Visit to a crop-spraying contractor. They run their own machines, repair them in their own yard and lose a spraying window whenever one is down. They want a battery-powered, six-rotor agricultural spray drone that carries 15 litres. We expect to build 200 a year.

**Work**
- Spray up to 2 litres a minute over a strip about 5 m wide.
- One charge must cover one tank: 8 minutes in the air, landing with a fifth of the charge left.
- It must fly on the packs they already own, two at a time. Each is 22.2 V, 17 Ah, 65 x 200 x 70 mm and 1.9 kg, with 7 mm anti-spark plugs.
- Crews change packs and refill between flights without tools.

**Transport**
- Folded, it goes into a bay 800 x 800 mm and 900 mm high, aerials included.
- Opening and folding need no tools.
- Two people lift it, so no more than 23 kg with packs and an empty tank.
- Their landing pads are 2.6 m across. Everything, turning rotors included, stays inside that.

**Ground**
- It lands with a full tank at 1 m/s on level ground without lasting damage.
- It stands full on a 15 degree slope.
- Stubble is up to 80 mm high, and nothing under the machine may touch it.

**Environment**
- Dust, spray drift and crop chemicals all day, then a rinse with an open hose.
- They change chemicals often, so the tank must drain from its lowest point and leave no puddles.

**Repair**
- A broken leg, blade or whole arm must be changeable in the yard with ordinary hand tools. They don't want to send machines back.

# The design

## What the brief means in newtons

I budget 18.8 kg dry with packs but size for 20 kg, so 35 kg at take-off.

- Hover: 35 x 9.81 / 6 = 57 N a rotor. I want nearly twice that in hand, and load the arms with 130 N.
- Landing: 35 x 1² / 2 = 17.5 J into the legs, as the rotors still carry the weight at touchdown.

## How large the rotors can be

Six rotors of diameter D with 26 mm between tips measure 3D + 52 across. The 2.6 m pad would allow 849 mm rotors. Their arms would be 103 mm longer, and the folded machine about 894 mm high in a 900 mm bay. I choose 746 mm rotors on a 772 mm radius, 2,290 mm across the tips.

Ideal hover power is 57^1.5 / √(2 x 1.2 x 0.437) = 420 W. At 65 % overall efficiency that is 14.5 A a rotor at 44.4 V, about 90 A in all.

| Drive | Needs | Has |
|---|---|---|
| Rotor, hover, 3,100 rpm | 420 / 0.72 / 325 = 1.8 N m | 2.5 N m |
| Rotor, 119 N, 4,500 rpm | 1,268 / 0.72 / 471 = 3.7 N m | 5 N m peak |
| Atomiser, 1 l/min, 12,000 rpm | 0.0167 x 1,257 x 0.026² = 0.014 N m | 0.02 N m |
| Pump, 2 l/min at 2 bar, 3,000 rpm | 6.7 W / 314 = 0.02 N m | 0.12 N m |

The rotor motors are bought sealed outrunners that drive the hubs directly. I estimate 119 N on full packs and 103 N at 44.4 V.

## Folding into 800 mm

| Fold | Result |
|---|---|
| Sideways, along the body's edge | Arm ends lie 513 mm from the centre: 1,030 mm across. Too wide |
| Upwards, hinge on top | Thrust opens the joint; a latch 52.5 mm from the pin must hold 70 N m, or 1.3 kN |
| Downwards, hinge below | 683 x 636 mm, and thrust shuts the joint. Chosen |

The pin lies 25 mm below the tube's axis. Thrust gives 130 x 0.536 = 70 N m, which presses the flanges together at their top, 47 mm above the pin, and loads the 6 mm pin with 1.5 kN, or 26 MPa in double shear.

In flight thrust keeps the joint shut; the latch carries the arm when parked and in landings. An over-centre lever pulls a hook against a sprung keeper with 205 N, which holds 205 x 0.0525 = 10.8 N m. The arm's weight asks for about 7.5 N m. The disc springs set the pull, so nothing needs adjusting.

## Standing up when folded

Folded arms reach 190 mm below the feet, so the folded machine stands on its six motor mounts. At exactly 90 degrees their soles would lie outboard of the pins and the weight would push the arms open. I let the arms go to 93 degrees and rake the mounts' end ribs to match. The soles then lie from 25 mm inboard to 13 mm outboard of the pins' plumb lines, and the weight holds the arms on their stops.

## Body and arms

Two 2.5 mm plates, 40 mm apart, sandwich the six joint roots. An arm's 70 N m becomes 1.75 kN in each plate, 290 N for each of six M3 screws. Phenolic laminate is less stiff than carbon, but it insulates around the 44 V wiring and doesn't screen the aerials.

The arm tube is 30 x 2 mm aluminium. Where it leaves the sleeve it sees 130 x 0.478 = 62 N m on 1,155 mm³, or 54 MPa. Carbon would save about 0.1 kg an arm. I prefer stock tube that dents visibly and that a yard can saw and drill.

## Tank, legs and landing

The tank rests on rails between the legs, close under the body, with packs on the roof and the filler beyond the tail edge. Both can be reached without moving the other.

With the centre of mass taken at 400 mm, straight legs on their 260 mm square would tip at 18 degrees. Splayed shins put the feet 237 mm from the centre lines: 31 degrees. They also act as springs. An 18 x 3 mm leg yields at 127 N m, and four store 4 x 127² / (2 x 285) x 0.216 = 24 J. A 1.5 mm wall would store 16 J, too little.

## Spray line

Liquid runs from the sump through a stop cock and flow meter to a diaphragm pump on the tail rail, then through a tee and the two side arms. Two spinning-cup atomisers give drops without fine nozzles that clog. They hang 1,552 mm apart under the side rotors and swing up along the arms for transport, locked by thumb screws.

## Materials and processes at 200 a year

| Pieces | Material | Process and what it asks |
|---|---|---|
| Plates, walls, deck, trays | Phenolic laminate | Routed; flat, with round-ended slots |
| Joint roots, sleeves, motor mounts | Aluminium 6061-T6 | Milled, anodised; 1,200 a year of roots doesn't justify dies |
| Latch levers, hooks, hubs | Aluminium 7075-T6 | Milled |
| Keepers; hinge pins | Stainless 420; 17-4PH | Turned; keepers hardened |
| Arm tubes, nozzle rods; rails | Aluminium 6061-T6; 6063-T6 | Sawn and drilled |
| Legs | Aluminium 6061-T6 | Bent in T4 at 54 mm radius, then aged |
| Mount covers | Aluminium 6061-T6 | Laser-cut |
| Blades | PA6-GF30 | Moulded, two hands |
| Tank; neck and outlet | HDPE | Rotationally moulded; turned and spin-welded |
| Cap; strainer | PP; PA12 | Moulded; printed |
| Feet; blade holders | EPDM; foam | Moulded |
| Atomiser housings, stems, cups | Aluminium 6061-T6 | Turned |
| Masts | Stainless 316 | Sawn, two flats milled |

Motors, controllers, pump, valves, packs and avionics are bought.

## Leads through the fold

The packs in series feed a central board with a 40 A fuse for each arm. A fault then stops one rotor, not six. AWG12 pairs run inside the tubes, with slack at the fold between a tie on the floor and a rubber bung in the tube's outer end. Hoses and atomiser leads share the side arms.

## Assembly and service

Rails and legs form a cradle. The tank goes in from above, then the floor with roots and electronics, the arms, nozzle rods, walls, roof and deck. Propellers and packs come last. Neutral silicone closes the gaps of up to 1.7 mm between walls and roots, the ends of the tab slots, the grommets round their leads and the four floor slots beside the tank. A leg comes out downwards once its cable ties are cut and one M4 screw and two clamp screws are loosened or out. With the packs off, six screws open the deck above the electronics.

## Check against the brief

The model that follows doesn't yet have the sloping tank floor, the thicker masts, the dust seals in the joints or the other changes called for below. These, the trials of the hose rinse and the spare arm, the test of the radio arming and the other open points hold up its release.

| Target | Verdict |
|---|---|
| 15 litres | 15.1 below the filler by estimate; to be tested |
| 2 l/min, 5 m strip | Pump rated 5 l/min; strip to be tested |
| 8 min, a fifth left | 13.6 Ah / 90 A = 9 min hovering full; to be tested |
| Customer's packs | Two in series; size and 7 mm plugs fit. Lead length to be asked: drawn at 73 mm, an outer lead of 94 mm would reach the other pack's socket and short its own pack, so it must be shortened |
| Packs and refill without tools | Met: straps, plugs, screw cap |
| Folded 800 x 800 x 900 | Met: 683 x 636 x 791 with aerials |
| Opens and folds without tools | Met: latch levers, thumb screws, foam holders and loop tape |
| 2.6 m pad | Met: 2.29 m |
| 23 kg | 18.8 budgeted, about 20 adding up the pieces; to be weighed |
| 1 m/s landing, full | Legs hold: 24 J against 17.5 on four feet. Latches to be drop-tested: at about 8 g an arm pulls with 60 N m, less 57 x 0.536 = 31 from thrust, which exceeds 10.8 and drives the keepers onto their shoulders. Hooks, pins and lips must first be worked out for 29 / 0.0525 = 550 N |
| 15 degree slope | Met: tips at about 31 |
| 80 mm stubble | Met: 103 under the stop cock |
| Dust, drift and crop chemicals | Not shown. Hoses, strainer and seals must be soaked in the contractor's chemicals, still to be named. Folded joints need a seal round their leads against dust |
| Hose rinse | To be tested. Motors are sealed, and silicone closes the body's gaps. A 28 x 10 mm window for the lamp's plug would stand 19 mm open beside the lamp; a 6 x 5 mm one lies wholly behind it, and the plug is fitted inside. Twelve floor slots stay open as drains, shielded by the tank's top 402.5 - 396 = 6.5 mm below. The board is lacquered, its sockets masked. Crews must rinse with the arms latched, as a folded joint bares a 24 mm bore into the body |
| Drains, no puddles | Lowest point met; puddles missed, as the tank's floor is flat round its belly. It must slope inwards; the volume then has to be worked out again, with only 0.1 litre in hand |
| Yard repair | Leg met, as above. Blade met: four M3 screws free the hub, then one bolt and nut the blade. Arm to be tried: its board plugs are soldered on after threading, so spare arms come wired. Their plugs are no larger than an XT60's 16 x 8 mm, or √(16² + 8²) = 18 mm across corners, and pass the fold's 24 mm bore. The trial is on a side arm, beside its hose, and includes renewing both its ties on the floor, and the silicone in the outer one's slots |

Still open:
- Two feet alone absorb only 12 J, so a hard landing on a slope can bend legs. The brief asks for level ground; if the contractor also lands on slopes, the legs must be stronger.
- An arm that falls freely from level can bend its stop, which needs a buffer or a stronger tail. Until then crews lower arms by hand, or lift the body so that they swing in.
- Folded, the motors clear the floor by only 7.5 mm, so it needs a hard, level surface; whether the contractor always has one is to be asked. On soft ground they touch up to 60 mm outboard of the pins and push each arm open with 20 x 9.81 / 6 x 0.06 = 2 N m. A 2 m webbing strap with a snap buckle must come in the box to hold all six in. Round the tubes, 130 mm below the pins, it needs a pull of 2 / 0.13 = 15 N. It isn't in the model yet.
- The pack plugs are the only main switch, and lie amid the rotors. The flight controller is set to start disarmed and to let the rotors turn only when armed by radio, and crews must stay clear until it is disarmed again; to be tested with the blades off. Unless the contractor agrees to this routine, a main switch within reach from outside the rotors must be added.
- The aerial masts ring near 115 Hz, inside the blades' passing range of 100 to 150 Hz. They must grow from 6 to 8 mm, with feet and seats to match, which gives 115 x (8 / 6)² = 204 Hz; a vibration test follows.

design.py (build123d, millimetres) builds the pieces and their assembly, and ends with product, the parts list, where each made piece names the folder of its shop programs. Its other words: bodies: what moves as one, the first standing still; joins: how the copies of a body hold; joints: a tree, each at 0 in the pose drawn; stops: copies that meet at the end of a range; followers: pushed along until they touch; springs: their two ends; order: each copy with the way it comes from, and how far; show: about six seconds of the product at work; carries: the load of its use; yearly: how many are made in a year; spec: the ratings, loads, sizes and flows of such a product; drives: what moves each axis; tools: tool points with their payload; balances: it walks, flies, swims or balances; harnesses: wires and cables with their ends, holds and runs, cut to length. Part 1 of 4:

FILE: design.py
"""Six-rotor crop sprayer, 15 litres, with blades and nozzle rods stowed. The tail (lamp, filler, pump) faces -y."""
from math import asin, atan2, cos, degrees, hypot, radians, sin, sqrt, tan

from build123d import *


# Threads: ISO 261 coarse; clearance holes: ISO 273 medium
PITCH = {3: 0.5, 4: 0.7, 5: 0.8}
CLEAR = {3: 3.4, 4: 4.5, 5: 5.5}
LEAD_IN = 0.5
SLIDE_FIT = 0.1  # a socket's play over a stock tube

# Layout
ARM_Z = 425
FOLD_R = 236
MOTOR_R = 772
ARM_ANGLES = range(0, 360, 60)
WALL_ANGLES = range(30, 360, 60)
SIDE_ARMS, NOSE_ARMS = (1, 4), (2, 3)
ROTOR_HAND = {1: -1, 2: 1, 3: -1, 4: 1, 5: -1, 6: 1}  # 1 turns anticlockwise from above

# Centre frame
PLATE_T = 2.5
PLATE_GAP = 40
FLOOR_Z = ARM_Z - PLATE_GAP / 2
ROOF_Z = ARM_Z + PLATE_GAP / 2
TOP_Z = ROOF_Z + PLATE_T
PLATE_FLAT_R, PLATE_CORNER_R = 205, 220
EDGE_BAY_L, EDGE_BAY_DEPTH = 150, 2.5
WALL_R, WALL_L, WALL_T = 198, 182, 2
TAB_L, TAB_PITCH = 16, 90
TAB_SLOT = (21, 2.2)
EDGE_SPACER_R, DECK_SPACER_R = 188, 97
DECK_D = 210
HATCH_D, HATCH_REBATE, HATCH_GASKET = 180, (188, 1.4), (181, 187.6, 2)
GROMMET_HOLE, GROMMET_BORE, GROMMET_PANEL, GROMMET_FLANGE = 10, 6, 2, (13, 1.5)
GROMMET_SPOT = GROMMET_FLANGE[0] + 2
HOSE_GROMMETS = [(154, -13), (-154, -13)]
FLOOR_GROMMETS = [(-168, -52), (-168, 52), (168, 52), *HOSE_GROMMETS]
ARM_TIE_AT, ATOMISER_TIE_AT, TIE_SLOT, TIE_SLOT_PITCH = (118, -3), (176, 32), (7, 2.5), 8
ROOF_GROMMETS = [(197, -32), (-197, -32)]
LAMP_WINDOW_X, LAMP_WINDOW = -7, (6, 5)  # wholly behind the lamp, and clear of the spacer inside
LAMP = (24, 26, 8)

# Fold joint; x = 0 is the face on which root and sleeve meet
ROOT_L, ROOT_W, ROOT_FLANGE_T = 71, 38, 13
FLANGE_W, FLANGE_TOP = 44, 22
CHANNEL_W, CHANNEL_END = 22, -16
ROOT_WINDOW_X, ROOT_WINDOW = -43, (44, 16)
ROOT_SCREW_X, ROOT_SCREW_Y, ROOT_TAP = (-64, -44, -24), 15, 8
ROOT_RECESS, ROOT_RECESS_DEPTH = (-10, -3, -13, 15), 2.5
WIRE_BORE, WIRE_BORE_L, WIRE_BORE_BEVEL = 24, 24, 1.8
HINGE_Z, HINGE_D, EAR_R = -25, 6, 6
KNUCKLE_W, EAR_GAP = 24, 26.2
KNUCKLE_R, KNUCKLE_ROOM = EAR_R, 10
KNUCKLE_WEB = 14  # the knuckle's depth at the barrel, where it takes the stop's whole moment
KNUCKLE_TAIL = 15  # lands under the root and stops the folded arm
PAST_PLUMB = 3  # folded, the machine stands on its six mount ends, and its weight holds the arms on their stops
ARM_FOLDED = 90 + PAST_PLUMB
FLANGE_BOTTOM = HINGE_Z + EAR_R + 0.5
PIN_HEAD = (10, 2.5)
PIN_SEAT = (6.03, 8)  # pressed into the first ear
PIN_GROOVE = (5, 0.75)  # DIN 6799 size 5
HINGE_WASHER = (6.2, 10, 1)
PIN_L = FLANGE_W + 3
SLEEVE_L, SLEEVE_D, SLEEVE_FLANGE_T = 58, 35, 7
TUBE_SEAT = 8
PINCH_X, PINCH_Z, PINCH_W, PINCH_R = (28, 50), -21, 12, 4
RIB_BLEND, LUG_BLEND = 7.2, 3.2
SLIT_W, SAW_D = 1.5, 32
SLIT_AXIS = 30.3  # the saw's path from the tube's axis
SLEEVE_SLIT_X, SLEEVE_RIVET_X = 24, 36

# Over-centre latch: the hook turns on the root and carries the lever, whose draw pin bears on a sprung keeper in the sleeve's lip
LATCH_Z, HOOK_X, LEVER_X = 27.5, -8, 18
LATCH_W, HOOK_W, LATCH_GAP = 20, 10, 10.4
LATCH_EYE_R, LATCH_PIVOT_D, LIP_TOP = 4.5, 4, 35
DRAW_PIN_D, DRAW_EYE_R, DRAW_R, PAST_CENTRE = 4, 3.6, 7, 20
DRAW_AT = (-DRAW_R * cos(radians(PAST_CENTRE)), DRAW_R * sin(radians(PAST_CENTRE)))
HOOK_REACH, HOOK_R, HOOK_RISE, HOOK_HOLLOW_R, HOOK_HOLLOW_RISE = LEVER_X - HOOK_X, 15.5, 4, 7, 3
HOOK_OPEN, LEVER_OPEN = 90, 80  # open, both lean inboard on their stops
LEVER_L, LEVER_FORK_L, PAD_W, PAD_L = 42, 17, 26, 16
KEEPER_FACE = LEVER_X + DRAW_AT[0] - DRAW_PIN_D / 2
KEEPER_NOSE, KEEPER_FLANGE, KEEPER_GUIDE_D, KEEPER_STEM_D, KEEPER_WALL = (9, 2), (10, 1.6), 5, 4, 2
KEEPER_HOLE, KEEPER_POCKET_D = 4.2, 10.3
KEEPER_BACK = KEEPER_FACE - KEEPER_NOSE[1] - KEEPER_FLANGE[1]
KEEPER_IN, KEEPER_OUT = 0.7, 0.4  # its travel from shut, to its shoulder and to its clip
KEEPER_GROOVE, KEEPER_COLLAR = (3.2, 0.7), 0.8  # DIN 6799 size 3.2
KEEPER_TIP = -KEEPER_OUT - KEEPER_GROOVE[1] - KEEPER_COLLAR
KEEPER_DISC, KEEPER_DISCS = (5.2, 10, 0.5), 6  # DIN 2093 A 10, 4.5 long when free: 205 N shut, 320 N over centre, 0.42 further in

# Arm and motor mount; x = 0 is the motor's axis
TUBE_D, TUBE_WALL, TUBE_BORE = 30, 2, 30.1
MOUNT_START, MOUNT_NECK, MOUNT_SHOULDER, MOUNT_END = -107, -52, -30, 53
MOUNT_SEAT = -53
TUBE_L = MOTOR_R + MOUNT_SEAT - FOLD_R - TUBE_SEAT
MOUNT_W, CLAMP_W = 42, 36
CLAMP_RECESS_X, CLAMP_RECESS = -79.5, (47, 11)
MOUNT_TOP, MOUNT_BOTTOM, RIDGE_Z = 19, -19, 21
MOUNT_WALL, MOUNT_DECK = 2, 4
BAY_X = (-43, 44)
END_RECESS, END_CORNER, DRAIN = (3, 32), 1.5, (22, 4)
VENTS, VENT_PITCH, VENT_X, VENT, VENT_DEPTH = 12, 6, 9, (21, 3), 6
MOUNT_PINCH_X, MOUNT_PINCH_Z, MOUNT_SLIT_X = (-99, -87, -75), 17.8, -68
MOUNT_RIVETS = [(-63, 4), (-88, 3), (-97, 3)]
RIVET_SEAT, RIVET_GRIP = SLEEVE_D / 2, 4.7
BUNG_D, BUNG_T = TUBE_D - 2 * TUBE_WALL + 0.6, 4  # grips the leads in the tube's outer end
BUNG_HOLES = {"supply": (-3.5, -5.5, 9.4), "hose": (5, 4.5, 5.8), "atomiser": (6.5, -3, 3.9)}  # y, z, diameter
COVER_T, COVER_TAP = 3, 8
COVER_SCREWS = [(-47.5, -13), (-47.5, 13), (47.5, 16.5), (47.5, -16.5)]
SHAFT_HOLE = 20
PHASE_SLOT_X, PHASE_SLOT = -25, (18, 9)
HOSE_EXIT_AT, HOSE_EXIT = (24, 12), (30, 12)
ESC, ESC_AT = (68, 27, 15), (6, -4.5)
PHASE_BLOCK, PHASE_PITCH = (10, 24, 9), 7.5
ESC_HOLES, ESC_TAP, ESC_PAD_T = [(x, y) for x in (-31, 31) for y in (-7, 7)], 6, 0.5
ESC_SCREWS = [(ESC_AT[0] + x, ESC_AT[1] + y) for x, y in ESC_HOLES]
SUNK_HEAD_D, COUNTERSINK_D = 6.72, 6.9  # ISO 10642 M3

# Motor, 8120 outrunner; z = 0 is its foot
MOTOR_D, MOTOR_H, MOTOR_FOOT_D, BELL_WALL = 87, 43, 62, 1.2
MOTOR_PCD, HUB_PCD = 35, 32
SHAFT_D, PILOT_D, PILOT_H = 12, 10, 3
STATOR_D, STATOR_Z, STATOR_H, TEETH, POLES = 81, 13, 20, 36, 40
BEARING, BEARING_Z = (12, 24, 6), (3, 30)  # 6901

# Propeller
PIVOT_R, TOE_IN = 38, 3
BLADE_SPREAD = 90 + TOE_IN
HUB_T, HUB_D, HUB_BAR_W = 8, 42, 22
POST_W, POST_CORNER = 14, 2
BLADE_ROOT_R, BLADE_ROOT_T = 11, 6
BLADE_BOLT_D, BLADE_BOLT_L = 6, 16  # the plain shoulder
BLADE_BUSH = (BLADE_BOLT_D + 0.02, 8, BLADE_ROOT_T)
BLADE_HOLE = BLADE_BUSH[1] - 0.08  # press fit
BLADE_WASHER = (6.2, 20, 1)
BLADE_DISC, BLADE_DISC_FREE, BLADE_DISC_FITTED = (6.2, 12.5, 0.35), 0.8, 0.6  # DIN 2093 C 12.5, 120 N on the root
POST_H = BLADE_ROOT_T + 2 * BLADE_WASHER[2] + BLADE_DISC_FITTED
POST_L = 2 * (PIVOT_R - (BLADE_ROOT_R + POST_CORNER) / cos(radians(TOE_IN)) - (POST_W / 2 - POST_CORNER) * tan(radians(TOE_IN)) + POST_CORNER)  # stops the folded blades
HUB_PLATE_T, HUB_PLATE_W, HUB_PLATE_EYE = 4, 14, 20
HUB_PLATE_SLOT = (18, 6)
NUT_POCKET = (14, HUB_T + POST_H + HUB_PLATE_T - BLADE_BOLT_L)
# Along the blade: distance from the pivot, leading edge, chord, thickness, land at the edges, pitch angle
BLADE_ROWS = [(14, 11, 22, 6, 5.8, 0), (26, 12, 26, 5.6, 3.4, 6), (42, 16, 38, 4.8, 1.6, 15), (62, 19, 50, 4.4, 1, 20), (90, 20, 52, 4.2, 0.9, 19), (130, 19, 48, 4, 0.9, 16),
              (180, 17, 41, 3.5, 0.9, 13), (230, 15, 34, 3, 0.9, 11), (280, 12, 27, 2.5, 0.9, 9), (315, 9, 21, 2, 0.9, 8), (335, 4, 12, 1.6, 0.9, 8)]
HOLDER_R, HOLDER_T, HOLDER_W, HOLDER_FOOT_W = 476, 20, 102, 68
HOLDER_TOP, HOLDER_WAIST, HOLDER_BOTTOM = 93, 35, -25
HOLDER_GRIP, HOLDER_MOUTH = 29, 22
HOLDER_TRAVEL, HOLDER_RISE = 150, 15
HOLDER_SLOT_Y, HOLDER_SLOT = 22.5, (36, 9)
HOLDER_WINDOW_Z, HOLDER_WINDOW = 27, (36, 9)

# Landing gear
LEG_XY, LEG_D = 130, 18
LEG_WALL = 3  # springs back from a landing at 1 m/s with a full tank
LEG_TOP = FLOOR_Z - PLATE_T
KNEE_Z, KNEE_R, SPLAY = 125, 54, 53
FOOT_D, FOOT_L, FOOT_BORE = 22, 14, 17.4
SHIN_L = (KNEE_Z - FOOT_D / 2) / cos(radians(SPLAY))
SOCKET_D, SOCKET_L, SOCKET_FLANGE, SOCKET_PCD, SOCKET_BOLT = 26, 35, (42, 5), 34, 22
SOCKET_SPOT = 0.9
RAIL_D, RAIL_WALL = 14, 1.5
TEE_D, TEE_H, TEE_L, TEE_SEAT, TEE_BOLT_X = 24, 18, 30, 15, 23
TEE_LUG, TEE_PINCH_X, TEE_SLIT = (20, 12), -15.5, 2.5
RAIL_L = 2 * (LEG_XY - TEE_SEAT)
CROSS_RAIL_Z = 233
SIDE_RAIL_Z = CROSS_RAIL_Z + TEE_H

# Tank; z = 0 is the face that lies on the side rails
TANK_Z = SIDE_RAIL_Z + RAIL_D / 2
TANK_W, TANK_H, TANK_END_W, TANK_SIDE_L, TANK_TAIL = 296, 138, 228, 208, 175
TANK_NOSE, TANK_WALL = 205, 2.5  # 15 litres lie below the filler, with air above
TANK_CORNER, TANK_NOTCH, TANK_EDGE = 20, 10, 14
TANK_FACET, TANK_FACET_Y = (7, 38), 118  # bevels at the upper corners, growing from the legs to each end
BELLY_W, BELLY_CORNER, BELLY_H, SUMP_W, SUMP_Y, SUMP_H = 232, 60, 36, 48, 65, 116
FILLER_Y, SPOUT_W, SPOUT_TOP, SPOUT_CHIN, SPOUT_SLOPE = -254, 94, 120, 74, 15
NECK_D, NECK_PITCH, NECK_H, MOUTH_D, FILLER_HOLE = 78, 3, 20, 60, 68
CAP_D, CAP_H, CAP_T, CAP_RIBS = 84, 22, 2.5, 24
UMBRELLA_D, UMBRELLA_STEM, BREATHER_D, BREATHER_PCD = 14, 3, 2, 8.5
CAP_CORE, CAP_THREAD_L = 74.8, 18.3
GASKET, GASKET_SQUEEZE = (66, 75.6, 3), 1
STRAINER_D, STRAINER_H, STRAINER_RIM, STRAINER_T = 59, 40, 65, 1.2
OUTLET_D, BOSS_D, BOSS_T, BOSS_SPIGOT = 20, 32, 8, 2.5
G14, G14_PITCH = 13.16, 1.337  # ISO 228 G1/4
TANK_STRAP_X, TANK_STRAP_W, WEBBING_T = 68, 10, 1.2

# Pump and plumbing
PUMP_AT = (-23, -160, 198)  # the middle of the joint between motor and head
PUMP_D, PUMP_MOTOR_L, PUMP_HEAD_L, PUMP_PORT_X, PUMP_PORT_L = 46, 74, 48, 30, 48
PUMP_FOOT_X, PUMP_FOOT_Y, PUMP_FOOT_T = (-84, -40), 30, 3
SADDLE_T, SADDLE_D, SADDLE_BAR = 10, 22, 7
UNION_D, UNION_L = 13, 20
UNION_AT = (6, -LEG_XY - (RAIL_D + UNION_D) / 2, CROSS_RAIL_Z)
UNION_RISE = 35
METER_D, METER_L, METER_BODY = 14, 38, (26, 16)
METER_AT = (0, LEG_XY, CROSS_RAIL_Z - (RAIL_D + METER_D) / 2)
ELBOW_H, ELBOW_L = 15.5, 23.5
COCK_D, COCK_SEAT, COCK_TOP, COCK_BORE, COCK_HANDLE = 11, 8, 23.5, 5.6, (26, 5, 7)
MAIN_HOSE, BRANCH_HOSE = 8, 6
COLLAR_H, COLLAR_SLEEVE = 2.5, 4.5

# Nozzle rod; the origin is its pivot
NOZZLE_X, NOZZLE_Z = 776, -48
BRACKET_H = MOUNT_BOTTOM - COVER_T - NOZZLE_Z
BRACKET_T, BRACKET_LUG_R, BRACKET_SCREW_X = 8, 6, (12, 24)
FORK_W, FORK_L, FORK_GAP, FORK_CHIN, FORK_THROAT = 16, 28, 8.2, 11, 8.5
NOZZLE_PIVOT_HOLE = 4.1
DIMPLE_D, DIMPLE_DEPTH, DRILL_POINT = 3.1, 2, tan(radians(31))  # seats for the thumb screw's tip
LOCK_L, LOCK_TIP_D = 8, 2.2
LOCK_OPEN, LOCK_OUT = 4 * 360, 15 * 360
LOCK_TIP_R = BRACKET_LUG_R - DIMPLE_DEPTH + LOCK_TIP_D / 2 * DRILL_POINT
NOZZLE_STRAP_X, NOZZLE_STRAP_W, STRAP_LAP, STRAP_BITE = 612, 20, (-3.5, 34), 0.2
STRAP_TRAVEL = 260
ROD_D, ROD_WALL, ROD_SEAT, ROD_BOLT = 12, 1.5, 14, 7

# Atomiser; z runs from the housing's back to the cup's tip
ATOMISER_X = 594
HOUSING_D, HOUSING_RIM_D, HOUSING_L = 43, 54, 32
HOUSING_FLARE = (22, 27)
HOUSING_GROOVES, HOUSING_GROOVE = (10, 14, 18), (2, 1)
HOUSING_BORE, HOUSING_DEPTH, HOUSING_EYE = 25, 28, 6
FEED_R, FEED_D, FITTING_H = 17, 2.5, 25
SPINNER_D, SPINNER_L, SPINNER_SHAFT, SPINNER_SCREW_R = 24, 19, 4, 8
STEM_D, STEM_L, STEM_BORE_L, STEM_SPIGOT = 15, 42, 14, 8
STEM_LEAD_R, STEM_LEAD_ANGLE, STEM_NOTCH_W = 10.2, -50, 5  # an open notch for the motor's lead
ROD_L = NOZZLE_X - ROD_SEAT - (ATOMISER_X + STEM_L - STEM_BORE_L)
CUP_D, CUP_TIP_D, CUP_L, CUP_RIM, CUP_WALL, CUP_GAP = 52, 22, 23, 4, 1.5, 1.5
CUP_BOSS = (11, 6)

# Masts
MAST_X = FOLD_R + ROOT_SCREW_X[0]
MAST_D, MAST_L = 6, 125  # in steel it rings at 114 Hz, above the rotors' 75
MAST_FLAT = (4, 0.5)  # seats for the set screws
MAST_CROSS, MAST_POST_D, MAST_TIP_D, MAST_POST_H, MAST_FOOT_H, MAST_DEPTH = (38, 8, 3), 14, 9, 22, 36, 26
MAST_SCREW_Z = 17
SEAT_D, SEAT_T, SEAT_BOSS_D, SEAT_H, SEAT_DEPTH = 36, 2, 13, 12, 8
PUCK_D, PUCK_H = 60, 14
MAST_FLAT_Z = (MAST_SCREW_Z - MAST_FOOT_H + MAST_DEPTH, MAST_L - SEAT_DEPTH / 2)

# Packs
PACK, PACK_X, PACK_END = (65, 200, 70), 34.5, 4  # 0.91 litres for 377 Wh
PACK_TRAY, PACK_PAD, STRAP_GROOVE = (PACK[0], 150, 3), (60, 146, 1), (22, 1.5)
PACK_LEAD_X, PACK_LEAD_Z = 22, 60
PACK_STRAP_Y, PACK_STRAP_W = 42, 20
BALANCE_PLUG = (20, 8, 6)
PLUG_X, PLUG_Y, PLUG_D, PLUG_H = (-37, -17, 17, 37), -148, 13, 34
BULLET_D, BULLET_L, SHROUD_D, SHROUD_L, SHROUD_PLAY = 7, 11, 10, 14, 0.2  # AS150; every contact lies 3 inside its nylon shroud
POWER_SOCKET_L, POWER_SOCKET_FLANGE, SOLDER_CUP = 20, (17, 3), 8
BRIDGE, BRIDGE_POST_X, BRIDGE_COUNTERBORE = (114, 24, 10), 51, (6.5, 3.5)
BRIDGE_HOLE, BRIDGE_SEAT, BRIDGE_LIFT = PLUG_D + 0.2, POWER_SOCKET_FLANGE[0] + 0.4, PLATE_GAP - BRIDGE[2]

# Electronics
BOARD_R, BOARD_T, BOARD_POSTS, BOARD_LIFT = 58, 2, 50, 5
POWER_PAD_R, POWER_SIDE, SIGNAL_R, SIGNAL_SIDE, MAIN_PAD_X = 49, -5, 54.5, 8.5, 8
TRAY, TRAY_LIFT = (60, 64, 2), 12
CONTROLLER, CONTROLLER_PAD = (42, 60, 15), (40, 56, 2)
POWER_MODULE, RECEIVER, NOZZLE_ESC, REGULATOR = (40, 28, 12), (42, 26, 13), (38, 20, 9), (34, 47, 24)
REGULATOR_HOLES, REGULATOR_OUT_Z = 57, 17
RECEIVER_PINS = 5  # supply, S.BUS, and the serial link that carries routes up and the packs' voltage down
# The flight controller's JST GH sockets: the way each faces, its place along that side, its pins
CONTROLLER_PORTS = {"outputs": (90, 0, 10), "receiver": (90, -13, RECEIVER_PINS), "right GNSS": (0, 0, 7), "power": (0, -16, 6), "left GNSS": (180, 8, 7), "flow": (180, -16, 4), "lamp": (270, 0, 5)}
PORT_Z = 6
MODULE_R, MODULE_SIDE, NOZZLE_ESC_AT = 150, 14, (126, 32)

UP = (Align.CENTER, Align.CENTER, Align.MIN)
DOWN = (Align.CENTER, Align.CENTER, Align.MAX)
X, Y, Z = Vector(1, 0, 0), Vector(0, 1, 0), Vector(0, 0, 1)


# Features that many pieces share

def polar(radius, angle):
    return radius * cos(radians(angle)), radius * sin(radians(angle))


def on_circle(diameter, count=4, first=45):
    return [polar(diameter / 2, first + k * 360 / count) for k in range(count)]


def turned(x, y, angle):
    return tuple(Vector(x, y).rotate(Axis.Z, angle))[:2]


def span(x0, x1, y0, y1, radius=0, mode=Mode.ADD):
    """A rectangle by its sides."""
    with Locations(((x0 + x1) / 2, (y0 + y1) / 2)):
        if radius:
            RectangleRounded(x1 - x0, y1 - y0, radius, mode=mode)
        else:
            Rectangle(x1 - x0, y1 - y0, mode=mode)


def outline(*corners, mode=Mode.ADD):
    """A polygon; a third number rounds that corner."""
    points = [c[:2] for c in corners]
    if sum(a[0] * b[1] - a[1] * b[0] for a, b in zip(points, points[1:] + points[:1])) < 0:
        points.reverse()
    with BuildSketch(mode=Mode.PRIVATE) as shape:
        Polygon(*points, align=None)
        for corner in corners:
            if len(corner) == 3:
                fillet(nearest(shape, corner[:2]), corner[2])
    add(shape.sketch_local, mode=mode)


def nearest(sketch, *points):
    return [sketch.vertices().sort_by_distance((*point, 0))[0] for point in points]


def both_sides(*corners):
    """Corners at +y, and their mirror images."""
    return [*corners, *[(c[0], -c[1], *c[2:]) for c in reversed(corners)]]


def boss(start, way, diameter, length, mode=Mode.ADD):
    with Locations(Plane(start, z_dir=way)):
        Cylinder(diameter / 2, length, align=UP, mode=mode)


def bore(mouth, way, diameter, depth, lead_in=0):
    boss(mouth, way, diameter, depth, Mode.SUBTRACT)
    if lead_in:
        with Locations(Plane(mouth, z_dir=way)):
            Cone(diameter / 2 + lead_in, diameter / 2, lead_in, align=UP, mode=Mode.SUBTRACT)


def cross_hole(x, z, diameter, length=60):
    bore((x, -length / 2, z), Y, diameter, length)


def tapped(mouth, way, size, depth):
    """A blind thread, with its core hole three pitches deeper."""
    bore(mouth, way, size, depth)
    bore(mouth, way, size - PITCH[size], depth + 3 * PITCH[size])


def holes(centres, diameter):
    with Locations(*centres):
        Circle(diameter / 2, mode=Mode.SUBTRACT)


# Centre frame

ROOT_HOLES = [turned(FOLD_R + x, y, a) for a in ARM_ANGLES for x in ROOT_SCREW_X for y in (-ROOT_SCREW_Y, ROOT_SCREW_Y)]
EDGE_SPACERS = [polar(EDGE_SPACER_R, a) for a in WALL_ANGLES]
DECK_SPACERS = [polar(DECK_SPACER_R, a) for a in WALL_ANGLES]
LEGS = [(LEG_XY, LEG_XY), (-LEG_XY, LEG_XY), (-LEG_XY, -LEG_XY), (LEG_XY, -LEG_XY)]
SOCKET_HOLES = [(x + u, y + v) for x, y in LEGS for u, v in on_circle(SOCKET_PCD, first=0)]
BOARD_HOLES = on_circle(BOARD_POSTS * sqrt(2))
REGULATOR_SCREWS = [turned(MODULE_R, s * REGULATOR_HOLES / 2, 210) for s in (-1, 1)]
MAST_HOLES = [(s * MAST_X + u, 0) for s in (1, -1) for u in (-ROOT_SCREW_Y, ROOT_SCREW_Y)]
BRIDGE_POSTS = [(s * BRIDGE_POST_X, PLUG_Y) for s in (-1, 1)]
FLOOR_TIES = [*[Rot(0, 0, a) * Pos(ARM_TIE_AT) for a in ARM_ANGLES], *[Pos(s * ATOMISER_TIE_AT[0], ATOMISER_TIE_AT[1]) for s in (1, -1)]]
TIE_SLOTS = [at * Pos(0, s * TIE_SLOT_PITCH / 2) for at in FLOOR_TIES for s in (-1, 1)]
BOTTOM_HOLES = ROOT_HOLES + EDGE_SPACERS + DECK_SPACERS + SOCKET_HOLES + BOARD_HOLES + REGULATOR_SCREWS + BRIDGE_POSTS
TOP_HOLES = ROOT_HOLES + EDGE_SPACERS + DECK_SPACERS + MAST_HOLES


def plate_sketch():
    corner_half = (PLATE_FLAT_R / cos(radians(30)) - PLATE_CORNER_R) * tan(radians(60))
    with BuildSketch() as plate:
        outline(*[(*turned(PLATE_CORNER_R, y, a), 4) for a in ARM_ANGLES for y in (-corner_half, corner_half)])
        with PolarLocations(PLATE_FLAT_R - EDGE_BAY_DEPTH + 10, 6, WALL_ANGLES[0]):
            SlotCenterToCenter(EDGE_BAY_L, 20, rotation=90, mode=Mode.SUBTRACT)
        with PolarLocations(WALL_R, 6, WALL_ANGLES[0]), GridLocations(0, TAB_PITCH, 1, 2):
            SlotOverall(*TAB_SLOT, rotation=90, mode=Mode.SUBTRACT)
    return plate.sketch


def grommet_seats(centres):
    for at in centres:
        bore((*at, 0), Z, GROMMET_HOLE, PLATE_T)
        bore((*at, GROMMET_PANEL), Z, GROMMET_SPOT, PLATE_T)


def make_bottom_plate():
    blank = plate_sketch()
    with BuildPart() as plate:
        with BuildSketch():
            add(blank)
            holes(BOTTOM_HOLES, CLEAR[3])
            with Locations(*TIE_SLOTS):  # the twelve above the tank also drain the bay; silicone closes the other four
                SlotOverall(*TIE_SLOT, mode=Mode.SUBTRACT)
        extrude(amount=PLATE_T)
        grommet_seats(FLOOR_GROMMETS)
    return plate.part


def make_top_plate():
    blank = plate_sketch()
    with BuildPart() as plate:
        with BuildSketch():
            add(blank)
            holes(TOP_HOLES, CLEAR[3])
            holes([(x, PLUG_Y) for x in PLUG_X], PLUG_D + 0.4)
            Circle(HATCH_D / 2, mode=Mode.SUBTRACT)
        extrude(amount=PLATE_T)
        bore((0, 0, PLATE_T), -Z, *HATCH_REBATE)
        grommet_seats(ROOF_GROMMETS)
    return plate.part


def make_battery_deck():
    with BuildPart() as deck:
        with BuildSketch():
            Circle(DECK_D / 2)
            holes(DECK_SPACERS, CLEAR[3])
        extrude(amount=PLATE_T)
    return deck.part


def make_hatch_gasket():
    return make_ring(*HATCH_GASKET)


def make_pack_tray():  # the straps pass under it, so the deck has no slots
    with BuildPart() as tray:
        with BuildSketch():
            RectangleRounded(*PACK_TRAY[:2], 5)
        extrude(amount=PACK_TRAY[2])
        with GridLocations(0, 2 * PACK_STRAP_Y, 1, 2):
            Box(PACK_TRAY[0], *STRAP_GROOVE, align=UP, mode=Mode.SUBTRACT)
    return tray.part


def make_socket_bridge():  # holds the sockets' flanges against the roof
    with BuildPart() as bridge:
        with BuildSketch():
            RectangleRounded(*BRIDGE[:2], 5)
        extrude(amount=BRIDGE[2])
        with Locations(*[(x, 0, BRIDGE[2]) for x in PLUG_X]):
            CounterBoreHole(BRIDGE_HOLE / 2, BRIDGE_SEAT / 2, POWER_SOCKET_FLANGE[1])
        with Locations(*[(s * BRIDGE_POST_X, 0, BRIDGE[2]) for s in (-1, 1)]):
            CounterBoreHole(CLEAR[3] / 2, BRIDGE_COUNTERBORE[0] / 2, BRIDGE_COUNTERBORE[1])
    return bridge.part


def make_side_wall(lamp_window=False):
    with BuildPart() as wall:
        with BuildSketch():
            Rectangle(WALL_L, PLATE_GAP)
            with GridLocations(TAB_PITCH, 0, 2, 1):
                Rectangle(TAB_L, PLATE_GAP + 2 * PLATE_T)
            if lamp_window:
                with Locations((LAMP_WINDOW_X, 0)):
                    SlotOverall(*LAMP_WINDOW, mode=Mode.SUBTRACT)
        extrude(amount=WALL_T)
    return wall.part


def make_tail_wall():
    return make_side_wall(lamp_window=True)


def make_controller_tray():
    with BuildPart() as tray:
        with BuildSketch():
            RectangleRounded(*TRAY[:2], 5)
            holes(BOARD_HOLES, CLEAR[3])
        extrude(amount=TRAY[2])
    return tray.part


def make_distribution_board():
    with BuildPart() as board:
        with BuildSketch():
            RegularPolygon(BOARD_R, 12, major_radius=False, rotation=15)
            holes(BOARD_HOLES, 3.2)
        extrude(amount=BOARD_T)
    return board.part


def make_pad(size, screw_holes=()):
    with BuildPart() as pad:
        with BuildSketch():
            RectangleRounded(*size[:2], 3)
            if screw_holes:
                holes(screw_holes, CLEAR[3])
        extrude(amount=size[2])
    return pad.part


def make_controller_pad():
    return make_pad(CONTROLLER_PAD)


def make_pack_pad():
    return make_pad(PACK_PAD)


# Fold joint

def make_joint_root():
    ear_top, ear_bottom = HINGE_Z + EAR_R - 0.5, HINGE_Z - EAR_R
    with BuildPart() as root:
        with BuildSketch(Plane.XZ):  # the rails between the plates
            span(-ROOT_L, -ROOT_FLANGE_T, -PLATE_GAP / 2, PLATE_GAP / 2)
            with Locations((ROOT_WINDOW_X, 0)):
                SlotOverall(*ROOT_WINDOW, mode=Mode.SUBTRACT)
        extrude(amount=ROOT_W / 2, both=True)
        with BuildSketch(Plane.XZ):  # flange and hinge ears
            outline((-ROOT_FLANGE_T, FLANGE_TOP), (-ROOT_FLANGE_T, HINGE_Z + 2), (-EAR_R, ear_bottom, 4), (0, ear_bottom), (0, FLANGE_TOP))
            outline((-1, ear_bottom), (EAR_R, ear_bottom, 1), (EAR_R, ear_top, EAR_R), (-1, ear_top))
        extrude(amount=FLANGE_W / 2, both=True)
        with BuildSketch(Plane.XZ):  # ears for the hook
            span(HOOK_X - LATCH_EYE_R, HOOK_X + LATCH_EYE_R, FLANGE_TOP, LATCH_Z)
            with Locations((HOOK_X, LATCH_Z)):
                Circle(LATCH_EYE_R)
        extrude(amount=LATCH_W / 2, both=True)
        with Locations((HOOK_X, 0, FLANGE_TOP)):
            Box(ROOT_FLANGE_T, LATCH_GAP, 12, align=UP, mode=Mode.SUBTRACT)
        with BuildSketch():  # wire channel
            span(-ROOT_L - 10, CHANNEL_END, -CHANNEL_W / 2, CHANNEL_W / 2, 6.5)
        extrude(amount=PLATE_GAP / 2, both=True, mode=Mode.SUBTRACT)
        with BuildSketch(Plane.XY.offset(HINGE_Z + EAR_R + 0.5)):  # room for the sleeve's knuckle
            span(-KNUCKLE_ROOM, 15, -EAR_GAP / 2, EAR_GAP / 2, LUG_BLEND)
        extrude(amount=-15, mode=Mode.SUBTRACT)
        with Locations((-KNUCKLE_ROOM, 0, -PLATE_GAP / 2)):  # the face that the knuckle's tail lands on
            Box(KNUCKLE_ROOM, EAR_GAP, 15, align=DOWN, mode=Mode.SUBTRACT)
        with BuildSketch(Plane.XZ.offset(FLANGE_W / 2 - ROOT_RECESS_DEPTH), Plane.XZ.offset(-FLANGE_W / 2)):
            span(*ROOT_RECESS, 1.6)
        extrude(amount=ROOT_RECESS_DEPTH, mode=Mode.SUBTRACT)
        bore((0, 0, 0), -X, WIRE_BORE, WIRE_BORE_L, WIRE_BORE_BEVEL)
        cross_hole(0, HINGE_Z, HINGE_D)
        cross_hole(HOOK_X, LATCH_Z, LATCH_PIVOT_D)
        for x in ROOT_SCREW_X:
            for y in (-ROOT_SCREW_Y, ROOT_SCREW_Y):
                for side in (1, -1):
                    tapped((x, y, side * PLATE_GAP / 2), -side * Z, 3, ROOT_TAP)
    return root.part


def make_joint_sleeve():
    radius, tip = SLEEVE_D / 2, HINGE_Z - KNUCKLE_TAIL
    with BuildPart() as sleeve:
        for width, bottom, reach in ((PINCH_W, PINCH_Z - PINCH_R - 1, SLEEVE_L), (KNUCKLE_W, tip, KNUCKLE_WEB)):
            with BuildSketch(Plane.YZ.offset(SLEEVE_FLANGE_T)) as section:  # barrel, with a rib and the knuckle's web below
                Circle(radius)
                span(-width / 2, width / 2, bottom, 0)
                fillet([v for v in section.vertices() if abs(v.X) < radius - 1 and abs(v.Y) < radius], RIB_BLEND)
            extrude(amount=reach - SLEEVE_FLANGE_T)
        with BuildSketch(Plane.XZ) as side:  # the rib is cut back to lugs, the web to the slope of the tail's back
            span(0, SLEEVE_L + 5, -radius, radius + 1)
            outline((1, -radius), (1, tip), (KNUCKLE_WEB, -radius))
            with Locations(*[(x, PINCH_Z / 2) for x in PINCH_X]):
                SlotCenterToCenter(-PINCH_Z, 2 * PINCH_R, rotation=90)
            fillet(nearest(side, (KNUCKLE_WEB, -radius), *[(x + s * PINCH_R, -radius) for x in PINCH_X for s in (-1, 1)]), LUG_BLEND)
        extrude(amount=FLANGE_W / 2, both=True, mode=Mode.INTERSECT)
        with BuildSketch(Plane.YZ):  # flange and lip
            half = [(FLANGE_W / 2, FLANGE_BOTTOM), (FLANGE_W / 2, FLANGE_TOP, 4), (LATCH_W / 2, FLANGE_TOP, LUG_BLEND), (LATCH_W / 2, LIP_TOP, 4)]
            outline(*half, *[(-y, *more) for y, *more in reversed(half)])
        extrude(amount=SLEEVE_FLANGE_T)
        with BuildSketch(Plane.XZ) as knuckle:  # knuckle and tail
            stop_x, stop_z = polar(-HINGE_Z - PLATE_GAP / 2, 90 + ARM_FOLDED)  # folded, the tail's stop face lies on the root's underside
            tip_x = stop_x + (KNUCKLE_TAIL + stop_z) * tan(radians(PAST_PLUMB))
            outline((0, -radius), (0, HINGE_Z), (stop_x, HINGE_Z + stop_z), (tip_x, tip, 1), (1, tip, 4), (KNUCKLE_WEB, -radius))
            with Locations((0, HINGE_Z)):
                Circle(KNUCKLE_R)
            fillet(nearest(knuckle, (stop_x, HINGE_Z - KNUCKLE_R / 2)), LUG_BLEND)
        extrude(amount=KNUCKLE_W / 2, both=True)
        bore((SLEEVE_L, 0, 0), -X, TUBE_BORE, SLEEVE_L - TUBE_SEAT, LEAD_IN)
        bore((0, 0, 0), X, WIRE_BORE, TUBE_SEAT, WIRE_BORE_BEVEL)
        with BuildSketch(Plane.XZ):  # sawn slit
            with Locations((SLEEVE_SLIT_X + SLEEVE_L / 2, -SLIT_AXIS)):
                SlotCenterToCenter(SLEEVE_L, SAW_D)
        extrude(amount=SLIT_W / 2, both=True, mode=Mode.SUBTRACT)
        cross_hole(0, HINGE_Z, HINGE_D)
        cross_hole(SLEEVE_RIVET_X, 0, 4.1)
        bore((0, 0, LATCH_Z), X, KEEPER_HOLE, KEEPER_WALL)
        bore((KEEPER_WALL, 0, LATCH_Z), X, KEEPER_POCKET_D, SLEEVE_FLANGE_T)
        for x in PINCH_X:
            cross_hole(x, PINCH_Z, 3, PINCH_W + 4)
            bore((x, 0, PINCH_Z), Y, CLEAR[3], PINCH_W / 2)
            bore((x, PINCH_W / 2, PINCH_Z), Y, 6, 10)
    return sleeve.part


def heel(radius, opening):
    """The corner of the hook that meets the flange when it is open."""
    return polar(radius, 180 + degrees(asin((LATCH_Z - FLANGE_TOP) / radius)) - opening)


def make_latch_lever():
    foot = SLEEVE_D / 2 - LATCH_Z + 0.5
    with BuildPart() as lever:
        with BuildSketch(Plane.XZ):
            brow, chin = (tuple(Vector(DRAW_AT) + Vector(polar(DRAW_EYE_R, angle)))[:2] for angle in (80, 240))
            outline(chin, (8, foot, 6), (19, foot), (28, 2, 6), (LEVER_L, 5, 0.8), (LEVER_L, 7.5, 0.8), (24, 7.5, 3), (18, LATCH_EYE_R, 6), (2, LATCH_EYE_R, 6), brow)
            with Locations(DRAW_AT):
                Circle(DRAW_EYE_R)
        extrude(amount=PAD_W / 2, both=True)
        with BuildSketch():  # fork and thumb pad
            outline(*both_sides((-15, LATCH_W / 2), (LEVER_L - PAD_L - 5, LATCH_W / 2, 4), (LEVER_L - PAD_L, PAD_W / 2), (LEVER_L, PAD_W / 2, 3)))
            span(-20, LEVER_FORK_L, -LATCH_GAP / 2, LATCH_GAP / 2, 2.6, Mode.SUBTRACT)
        extrude(amount=15, both=True, mode=Mode.INTERSECT)
        cross_hole(0, 0, LATCH_PIVOT_D)
        cross_hole(*DRAW_AT, DRAW_PIN_D - 0.02)  # press fit
    return lever.part


HOOK_CEILING = DRAW_AT[1] + DRAW_PIN_D / 2  # stops the draw pin past centre
HOOK_TOE_X = HOOK_REACH - DRAW_R * cos(radians(LEVER_OPEN - PAST_CENTRE)) + DRAW_PIN_D / 2  # stops it when the lever is open


def make_latch_hook():
    belly, toe = FLANGE_TOP - LATCH_Z + 0.1, SLEEVE_D / 2 - LATCH_Z
    with BuildPart() as hook:
        with BuildSketch(Plane.XZ) as side:
            with Locations((HOOK_REACH / 2, HOOK_RISE)):  # arch
                Circle(HOOK_R)
            span(-HOOK_R, 3 * HOOK_R, -HOOK_R, 0, mode=Mode.SUBTRACT)
            outline(heel(7, HOOK_OPEN), (-3.5, -LATCH_EYE_R, 4), (2.5, belly), (LATCH_EYE_R, -1), (LATCH_EYE_R, 8), (0, 12.3))
            outline((LATCH_EYE_R, -1), (HOOK_REACH - LATCH_EYE_R, -1), (HOOK_REACH - LATCH_EYE_R, HOOK_CEILING, 1.6), (HOOK_REACH / 2, HOOK_CEILING), (LATCH_EYE_R, HOOK_HOLLOW_RISE), mode=Mode.SUBTRACT)
            holes([(LATCH_EYE_R + HOOK_HOLLOW_R, HOOK_HOLLOW_RISE)], 2 * HOOK_HOLLOW_R)
            with Locations((HOOK_REACH, 0)):  # the lever's eye, and the toe that stands on the sleeve
                Circle(LATCH_EYE_R)
            outline((HOOK_TOE_X, 0), (HOOK_TOE_X, toe), (HOOK_REACH + 3, toe, 2), (HOOK_REACH + LATCH_EYE_R + 0.5, 0, 10), (HOOK_REACH + 1.5, 9))
            fillet(nearest(side, (HOOK_TOE_X, -LATCH_EYE_R)), 1.6)
            holes([(0, 0), (HOOK_REACH, 0)], LATCH_PIVOT_D)
        extrude(amount=HOOK_W / 2, both=True)
    return hook.part


KEEPER_PROFILE = [(KEEPER_STEM_D / 2 - 0.3, KEEPER_TIP), (KEEPER_STEM_D / 2, KEEPER_TIP + 0.3), (KEEPER_STEM_D / 2, KEEPER_WALL + KEEPER_IN), (KEEPER_GUIDE_D / 2, KEEPER_WALL + KEEPER_IN),
                  (KEEPER_GUIDE_D / 2, KEEPER_BACK), (KEEPER_FLANGE[0] / 2, KEEPER_BACK), (KEEPER_FLANGE[0] / 2, KEEPER_FACE)]


def make_latch_keeper():  # z = 0 is the joint's face
    with BuildPart() as keeper:
        with BuildSketch(Plane.XZ):
            outline((0, KEEPER_TIP), *KEEPER_PROFILE, (0, KEEPER_FACE))
            span(KEEPER_NOSE[0] / 2, KEEPER_FLANGE[0], KEEPER_FACE - KEEPER_NOSE[1], KEEPER_FACE, mode=Mode.SUBTRACT)
            span(KEEPER_GROOVE[0] / 2, KEEPER_STEM_D, -KEEPER_OUT - KEEPER_GROOVE[1], -KEEPER_OUT, mode=Mode.SUBTRACT)
        revolve()
    return keeper.part


def make_hinge_pin():
    radius, groove = HINGE_D / 2 - 0.02, -FLANGE_W - 0.1
    with BuildPart() as pin:
        with BuildSketch(Plane.XZ):
            outline((0, PIN_HEAD[1]), (PIN_HEAD[0] / 2, PIN_HEAD[1]), (PIN_HEAD[0] / 2, 0), (PIN_SEAT[0] / 2, 0), (PIN_SEAT[0] / 2, LEAD_IN - PIN_SEAT[1]), (radius, -PIN_SEAT[1]),
                    (radius, LEAD_IN - PIN_L), (radius - LEAD_IN, -PIN_L), (0, -PIN_L))
            span(PIN_GROOVE[0] / 2, HINGE_D, groove - PIN_GROOVE[1], groove, mode=Mode.SUBTRACT)
        revolve()
    return pin.part


# Arm

ARM_TUBE_HOLES = [(SLEEVE_RIVET_X - TUBE_SEAT, 4.1), *[(TUBE_L + x - MOUNT_SEAT, d + 0.1) for x, d in MOUNT_RIVETS]]


def make_tube(diameter, wall, length, across=(), upright=()):
    with BuildPart() as tube:
        with BuildSketch(Plane.YZ):
            Circle(diameter / 2)
            Circle(diameter / 2 - wall, mode=Mode.SUBTRACT)
        extrude(amount=length)
        for x, d in across:
            cross_hole(x, 0, d)
        for x, d in upright:
            bore((x, 0, diameter), -Z, d, 2 * diameter)
    return tube.part


def make_arm_tube():
    return make_tube(TUBE_D, TUBE_WALL, TUBE_L, ARM_TUBE_HOLES)


def make_wire_bung():
    with BuildPart() as bung:
        with BuildSketch():
            Circle(BUNG_D / 2)
            for y, z, diameter in BUNG_HOLES.values():
                holes([(y, z)], diameter)
        extrude(amount=BUNG_T)
    return bung.part


def sole_x(z):
    """The mount's two end ribs are the folded machine's feet: their soles are raked to lie flat on the floor, and stand proud of the cover."""
    return MOUNT_END + (MOUNT_TOP - z) * tan(radians(PAST_PLUMB))


def mount_plan(end_x=MOUNT_END):
    with BuildSketch() as plan:
        outline(*both_sides((MOUNT_NECK, CLAMP_W / 2), (MOUNT_SHOULDER, MOUNT_W / 2), (end_x, MOUNT_W / 2, END_CORNER)))
        span(MOUNT_END - END_RECESS[0], MOUNT_END + 10, -END_RECESS[1] / 2, END_RECESS[1] / 2, 5.5, Mode.SUBTRACT)
    return plan.sketch


def make_motor_mount():
    toe = sole_x(MOUNT_BOTTOM)
    plan, half, inner = mount_plan(toe + END_CORNER), CLAMP_W / 2, MOUNT_W / 2 - MOUNT_WALL
    with BuildPart() as mount:
        with BuildSketch(Plane.XY.offset(MOUNT_BOTTOM)):  # controller box
            add(plan)
        extrude(amount=MOUNT_TOP - MOUNT_BOTTOM)
        sole = Plane((toe, 0, MOUNT_BOTTOM), z_dir=X.rotate(Axis.Y, -PAST_PLUMB))  # the ribs' rake
        split(bisect_by=sole, keep=Keep.BOTTOM)
        rib_edges = mount.faces().filter_by(sole).edges().sort_by(Axis.Y)
        fillet([rib_edges[0], rib_edges[-1]], END_CORNER)
        with BuildSketch(Plane.YZ.offset(MOUNT_START)):  # eight-sided tube clamp
            outline((8, -half), (half, -8), (half, 9), (5.5, RIDGE_Z), (-5.5, RIDGE_Z), (-half, 9), (-half, -8), (-8, -half))
        extrude(amount=MOUNT_NECK - MOUNT_START)
        with BuildSketch(Plane.XZ.offset(RIVET_SEAT), Plane.XZ.offset(-half)), Locations((CLAMP_RECESS_X, 0)):  # recesses round the rivets
            SlotOverall(*CLAMP_RECESS)
        extrude(amount=half - RIVET_SEAT, mode=Mode.SUBTRACT)
        with BuildSketch(Plane.XY.offset(MOUNT_BOTTOM)):
            outline(*both_sides((BAY_X[0], inner - 2, 5.5), (MOUNT_SHOULDER, inner, 20), (BAY_X[1], inner, 5.5)))
        extrude(amount=MOUNT_TOP - MOUNT_DECK - MOUNT_BOTTOM, mode=Mode.SUBTRACT)
        with BuildSketch(Plane.XY.offset(MOUNT_BOTTOM)):  # drain under the end wall
            span(0, MOUNT_END, -DRAIN[0] / 2, DRAIN[0] / 2)
        extrude(amount=DRAIN[1], mode=Mode.SUBTRACT)
        with BuildSketch(Plane.XZ.offset(MOUNT_W / 2 - VENT_DEPTH), Plane.XZ.offset(-MOUNT_W / 2)):
            with Locations((VENT_X, 0)), GridLocations(VENT_PITCH, 0, VENTS, 1):
                SlotOverall(*VENT, rotation=90)
        extrude(amount=VENT_DEPTH, mode=Mode.SUBTRACT)
        with BuildSketch(Plane.XY.offset(MOUNT_TOP)):  # motor seat
            Circle(SHAFT_HOLE / 2)
            with Locations(*on_circle(MOTOR_PCD)):
                Circle(CLEAR[4] / 2)
            with Locations((PHASE_SLOT_X, 0)):
                SlotOverall(*PHASE_SLOT, rotation=90)
        extrude(amount=-MOUNT_DECK, mode=Mode.SUBTRACT)
        bore((MOUNT_START, 0, 0), X, TUBE_BORE, MOUNT_SEAT - MOUNT_START, LEAD_IN)
        bore((MOUNT_SEAT, 0, 0), X, WIRE_BORE, 15)
        with BuildSketch(Plane.XZ):  # sawn slit
            with Locations((MOUNT_SLIT_X - 30, SLIT_AXIS)):
                SlotCenterToCenter(60, SAW_D)
        extrude(amount=SLIT_W / 2, both=True, mode=Mode.SUBTRACT)
        for x in MOUNT_PINCH_X:
            cross_hole(x, MOUNT_PINCH_Z, 3)
            bore((x, 0, MOUNT_PINCH_Z), Y, CLEAR[3], half)
            bore((x, PINCH_W / 2, MOUNT_PINCH_Z), Y, 6, half)
        for x, d in MOUNT_RIVETS:
            cross_hole(x, 0, d + 0.1)
        for x, y in COVER_SCREWS:
            tapped((x, y, MOUNT_BOTTOM), Z, 3, COVER_TAP)
    return mount.part


BRACKET_SCREWS = [(NOZZLE_X - MOTOR_R + x, 0) for x in BRACKET_SCREW_X]


def make_mount_cover(nozzle=False, countersunk=False):
    plan = mount_plan()
    with BuildPart() as cover:
        with BuildSketch():
            add(plan)
            holes(COVER_SCREWS + ESC_SCREWS, CLEAR[3])
            if nozzle:
                holes(BRACKET_SCREWS, CLEAR[3])
                with Locations(HOSE_EXIT_AT):
                    SlotOverall(*HOSE_EXIT, mode=Mode.SUBTRACT)
        extrude(amount=COVER_T)
        if countersunk:
            for at in BRACKET_SCREWS:
                bore((*at, COVER_T), -Z, CLEAR[3], COVER_T, (COUNTERSINK_D - CLEAR[3]) / 2)
    return cover.part


def make_nozzle_cover():
    return make_mount_cover(nozzle=True, countersunk=True)


# Propeller

BLADE_PIVOTS = [(0, PIVOT_R), (0, -PIVOT_R)]

def make_hub():
    with BuildPart() as hub:
        with BuildSketch() as plan:
            Circle(HUB_D / 2)
            SlotCenterToCenter(2 * PIVOT_R, HUB_BAR_W, rotation=90)
            fillet([v for v in plan.vertices() if 1 < abs(v.Y) < HUB_D / 2], 6)
            holes(on_circle(HUB_PCD), CLEAR[3])
            holes(BLADE_PIVOTS, BLADE_BOLT_D)
        extrude(amount=HUB_T)
        with BuildSketch(Plane.XY.offset(HUB_T)):
            RectangleRounded(POST_W, POST_L, POST_CORNER)
            with GridLocations(0, POST_L / 2 + 2, 1, 2):  # lightening pockets
                SlotOverall(17, 8, rotation=90, mode=Mode.SUBTRACT)
        extrude(amount=POST_H)
        bore((0, 0, 0), Z, PILOT_D, PILOT_H + 0.5, LEAD_IN)
        bore((0, 0, 0), Z, 4, HUB_T + POST_H)
        for at in BLADE_PIVOTS:
            bore((*at, 0), Z, *NUT_POCKET)
    return hub.part


def make_hub_plate():
    with BuildPart() as plate:
        with BuildSketch() as plan:
            Rectangle(HUB_PLATE_W, 2 * PIVOT_R)
            with Locations((0, 0), *BLADE_PIVOTS):
                Circle(HUB_PLATE_EYE / 2)
            fillet([v for v in plan.vertices() if abs(abs(v.X) - HUB_PLATE_W / 2) < 0.01], 6)
            with GridLocations(0, PIVOT_R, 1, 2):
                SlotOverall(*HUB_PLATE_SLOT, rotation=90, mode=Mode.SUBTRACT)
            holes(BLADE_PIVOTS, BLADE_BOLT_D)
            holes([(0, 0)], CLEAR[4])
        extrude(amount=HUB_PLATE_T)
    return plate.part


def chord_point(row, share, hand):
    """A point of the blade's chord, by its share from the leading edge."""
    x, lead, chord, _, _, pitch = row
    y = lead - share * chord
    return Vector(x, hand * y, y * tan(radians(pitch)))


def aerofoil(row, hand):
    thickness, land = row[3:5]
    fullness = [(0, 0), (0.1, 0.65), (0.33, 1), (0.66, 0.7), (1, 0)]
    back, face = ([chord_point(row, share, hand) + Z * (side * land / 2 + camber * (thickness - land) * full) for share, full in fullness]
                  for side, camber in ((1, 0.5 if land > 3 else 0.85), (-1, -0.5 if land > 3 else -0.15)))
    shares = [share for share, _ in fullness]
    return Face(Wire([Edge.make_spline(back, parameters=shares), Edge.make_line(back[-1], face[-1]), Edge.make_spline(face, parameters=shares), Edge.make_line(face[0], back[0])]))


def make_blade(hand):
    sections = [aerofoil(row, hand) for row in BLADE_ROWS]
    with BuildPart() as blade:
        loft(sections)
        with BuildSketch():  # root
            Circle(BLADE_ROOT_R)
            span(0, BLADE_ROWS[0][0], -BLADE_ROOT_R, BLADE_ROOT_R)
            holes([(0, 0)], BLADE_HOLE)
            span(-2 * BLADE_ROOT_R, 0.5 - BLADE_ROOT_R, -5, 5, mode=Mode.SUBTRACT)  # land for the gate
        extrude(amount=BLADE_ROOT_T / 2, both=True)
    return blade.part


def make_blade_ccw():
    return make_blade(1)


def make_blade_cw():
    return make_blade(-1)


BLADE_LIFT = HUB_T + BLADE_WASHER[2] + BLADE_ROOT_T / 2
BLADE_Z = MOUNT_TOP + MOTOR_H + BLADE_LIFT


def make_blade_holder():
    half, foot, mouth = HOLDER_W / 2, HOLDER_FOOT_W / 2, HOLDER_MOUTH / 2
    with BuildPart() as holder:
        with BuildSketch():
            outline((-foot, HOLDER_BOTTOM, 6), (foot, HOLDER_BOTTOM, 6), (half, HOLDER_WAIST, 40), (half, HOLDER_TOP, 8), (0, HOLDER_TOP - 3, 200), (-half, HOLDER_TOP, 8), (-half, HOLDER_WAIST, 40))
            Circle(HOLDER_GRIP / 2, mode=Mode.SUBTRACT)
            outline((-mouth, 0), (-mouth, -13), (-mouth - 6, HOLDER_BOTTOM), (mouth + 6, HOLDER_BOTTOM), (mouth, -13), (mouth, 0), mode=Mode.SUBTRACT)
            with Locations((0, HOLDER_WINDOW_Z)):
                SlotOverall(*HOLDER_WINDOW, mode=Mode.SUBTRACT)
            with Locations((-HOLDER_SLOT_Y, BLADE_Z - 2.5), (HOLDER_SLOT_Y, BLADE_Z - 2.5)):
                SlotOverall(*HOLDER_SLOT, mode=Mode.SUBTRACT)
                with Locations((0, 6)), GridLocations(10, 0, 3, 1):  # fingers that press on the blade
                    SlotOverall(10, 3.5, rotation=90, mode=Mode.SUBTRACT)
        extrude(amount=HOLDER_T, taper=1)
    return holder.part


# Landing gear

THIGH_L = LEG_TOP - KNEE_Z
SHIN = Vector(sin(radians(SPLAY)), 0, -cos(radians(SPLAY)))
ANKLE = -Z * THIGH_L + SHIN * SHIN_L
RAIL_HOLES = [(x, CLEAR[3]) for x in (TEE_BOLT_X - TEE_SEAT, RAIL_L - TEE_BOLT_X + TEE_SEAT)]
PUMP_RAIL_HOLES = [(RAIL_L / 2 + x, CLEAR[4]) for x in PUMP_FOOT_X]


def make_leg():
    with BuildPart() as leg:
        with BuildLine():
            FilletPolyline((0, 0, 0), (0, 0, -THIGH_L), ANKLE, radius=KNEE_R)
        with BuildSketch():
            Circle(LEG_D / 2)
            Circle(LEG_D / 2 - LEG_WALL, mode=Mode.SUBTRACT)
        sweep()
        bore((LEG_D, 0, -SOCKET_BOLT), -X, 4.2, 2 * LEG_D)
    return leg.part


def make_leg_socket():
    with BuildPart() as socket:
        with BuildSketch(Plane.XZ):
            outline((0, 0), (SOCKET_FLANGE[0] / 2, 0), (SOCKET_FLANGE[0] / 2, -SOCKET_FLANGE[1]), (SOCKET_D / 2, -SOCKET_FLANGE[1], 1.5), (SOCKET_D / 2, 1 - SOCKET_L),
                    (SOCKET_D / 2 - 1, -SOCKET_L), (0, -SOCKET_L))
        revolve()
        bore((0, 0, -SOCKET_L), Z, LEG_D + SLIDE_FIT, SOCKET_L, LEAD_IN)
        bore((0, 0, -SOCKET_BOLT), X, CLEAR[4], SOCKET_D)
        bore((0, 0, -SOCKET_BOLT), -X, 4, SOCKET_D)
        bore((SOCKET_D / 2 - SOCKET_SPOT, 0, -SOCKET_BOLT), X, 10, SOCKET_D)
        for x, y in on_circle(SOCKET_PCD):
            bore((x, y, 0), -Z, 3, SOCKET_FLANGE[1])
    return socket.part


def make_foot():
    with BuildPart() as foot:
        with BuildSketch(Plane.XZ):
            Circle(FOOT_D / 2)
            span(0, FOOT_D, -FOOT_D, 0, mode=Mode.INTERSECT)
            outline((0, 0), (FOOT_D / 2, 0), (FOOT_D / 2 - 0.3, FOOT_L), (0, FOOT_L))
        revolve()
        bore((0, 0, FOOT_L), -Z, FOOT_BORE, FOOT_L, LEAD_IN)
    return foot.part


def make_rail_tee():
    with BuildPart() as tee:
        with BuildSketch() as plan:
            Circle(TEE_D / 2)
            span(0, TEE_L, -TEE_H / 2, TEE_H / 2)
            span(-TEE_LUG[0], 0, -TEE_LUG[1] / 2, TEE_LUG[1] / 2, 1)
            fillet([v for v in plan.vertices() if abs(v.X) < TEE_D / 2], LUG_BLEND)
            span(-TEE_LUG[0], 0, -TEE_SLIT / 2, TEE_SLIT / 2, mode=Mode.SUBTRACT)
        extrude(amount=TEE_H / 2, both=True)
        for side in (1, -1):
            bore((0, 0, side * TEE_H / 2), -side * Z, LEG_D + SLIDE_FIT / 2, TEE_H / 2, LEAD_IN)
        bore((TEE_L, 0, 0), -X, RAIL_D + SLIDE_FIT, TEE_L - TEE_SEAT, LEAD_IN)
        cross_hole(TEE_BOLT_X, 0, CLEAR[3])
        cross_hole(TEE_PINCH_X, 0, 3)
        bore((TEE_PINCH_X, 0, 0), Y, CLEAR[3], TEE_LUG[1])
    return tee.part


def make_rail():
    return make_tube(RAIL_D, RAIL_WALL, RAIL_L, RAIL_HOLES)


def make_pump_rail():
    return make_tube(RAIL_D, RAIL_WALL, RAIL_L, RAIL_HOLES, PUMP_RAIL_HOLES)


def make_pump_saddle():
    half, reach = SADDLE_D / 2, 2 * PUMP_FOOT_Y
    with BuildPart() as saddle:
        with BuildSketch(Plane.XZ):
            outline((-half, -half, 3), (reach + 6, -half, 1), (reach + 6, SADDLE_BAR - half, 3), (half, SADDLE_BAR - half, 6), (half, half, 6), (-half, half, 6))
        extrude(amount=SADDLE_T / 2, both=True)
        for side in (1, -1):
            bore((0, side * SADDLE_T / 2, 0), -side * Y, RAIL_D + SLIDE_FIT, SADDLE_T / 2, LEAD_IN)
        bore((0, 0, -half), Z, CLEAR[4], SADDLE_D)
        bore((reach, 0, -half), Z, 4, SADDLE_BAR)
    return saddle.part


# Tank

def level_edges(part, z):
    return [e for e in part.edges() if abs(e.bounding_box().min.Z - z) + abs(e.bounding_box().max.Z - z) < 0.01]
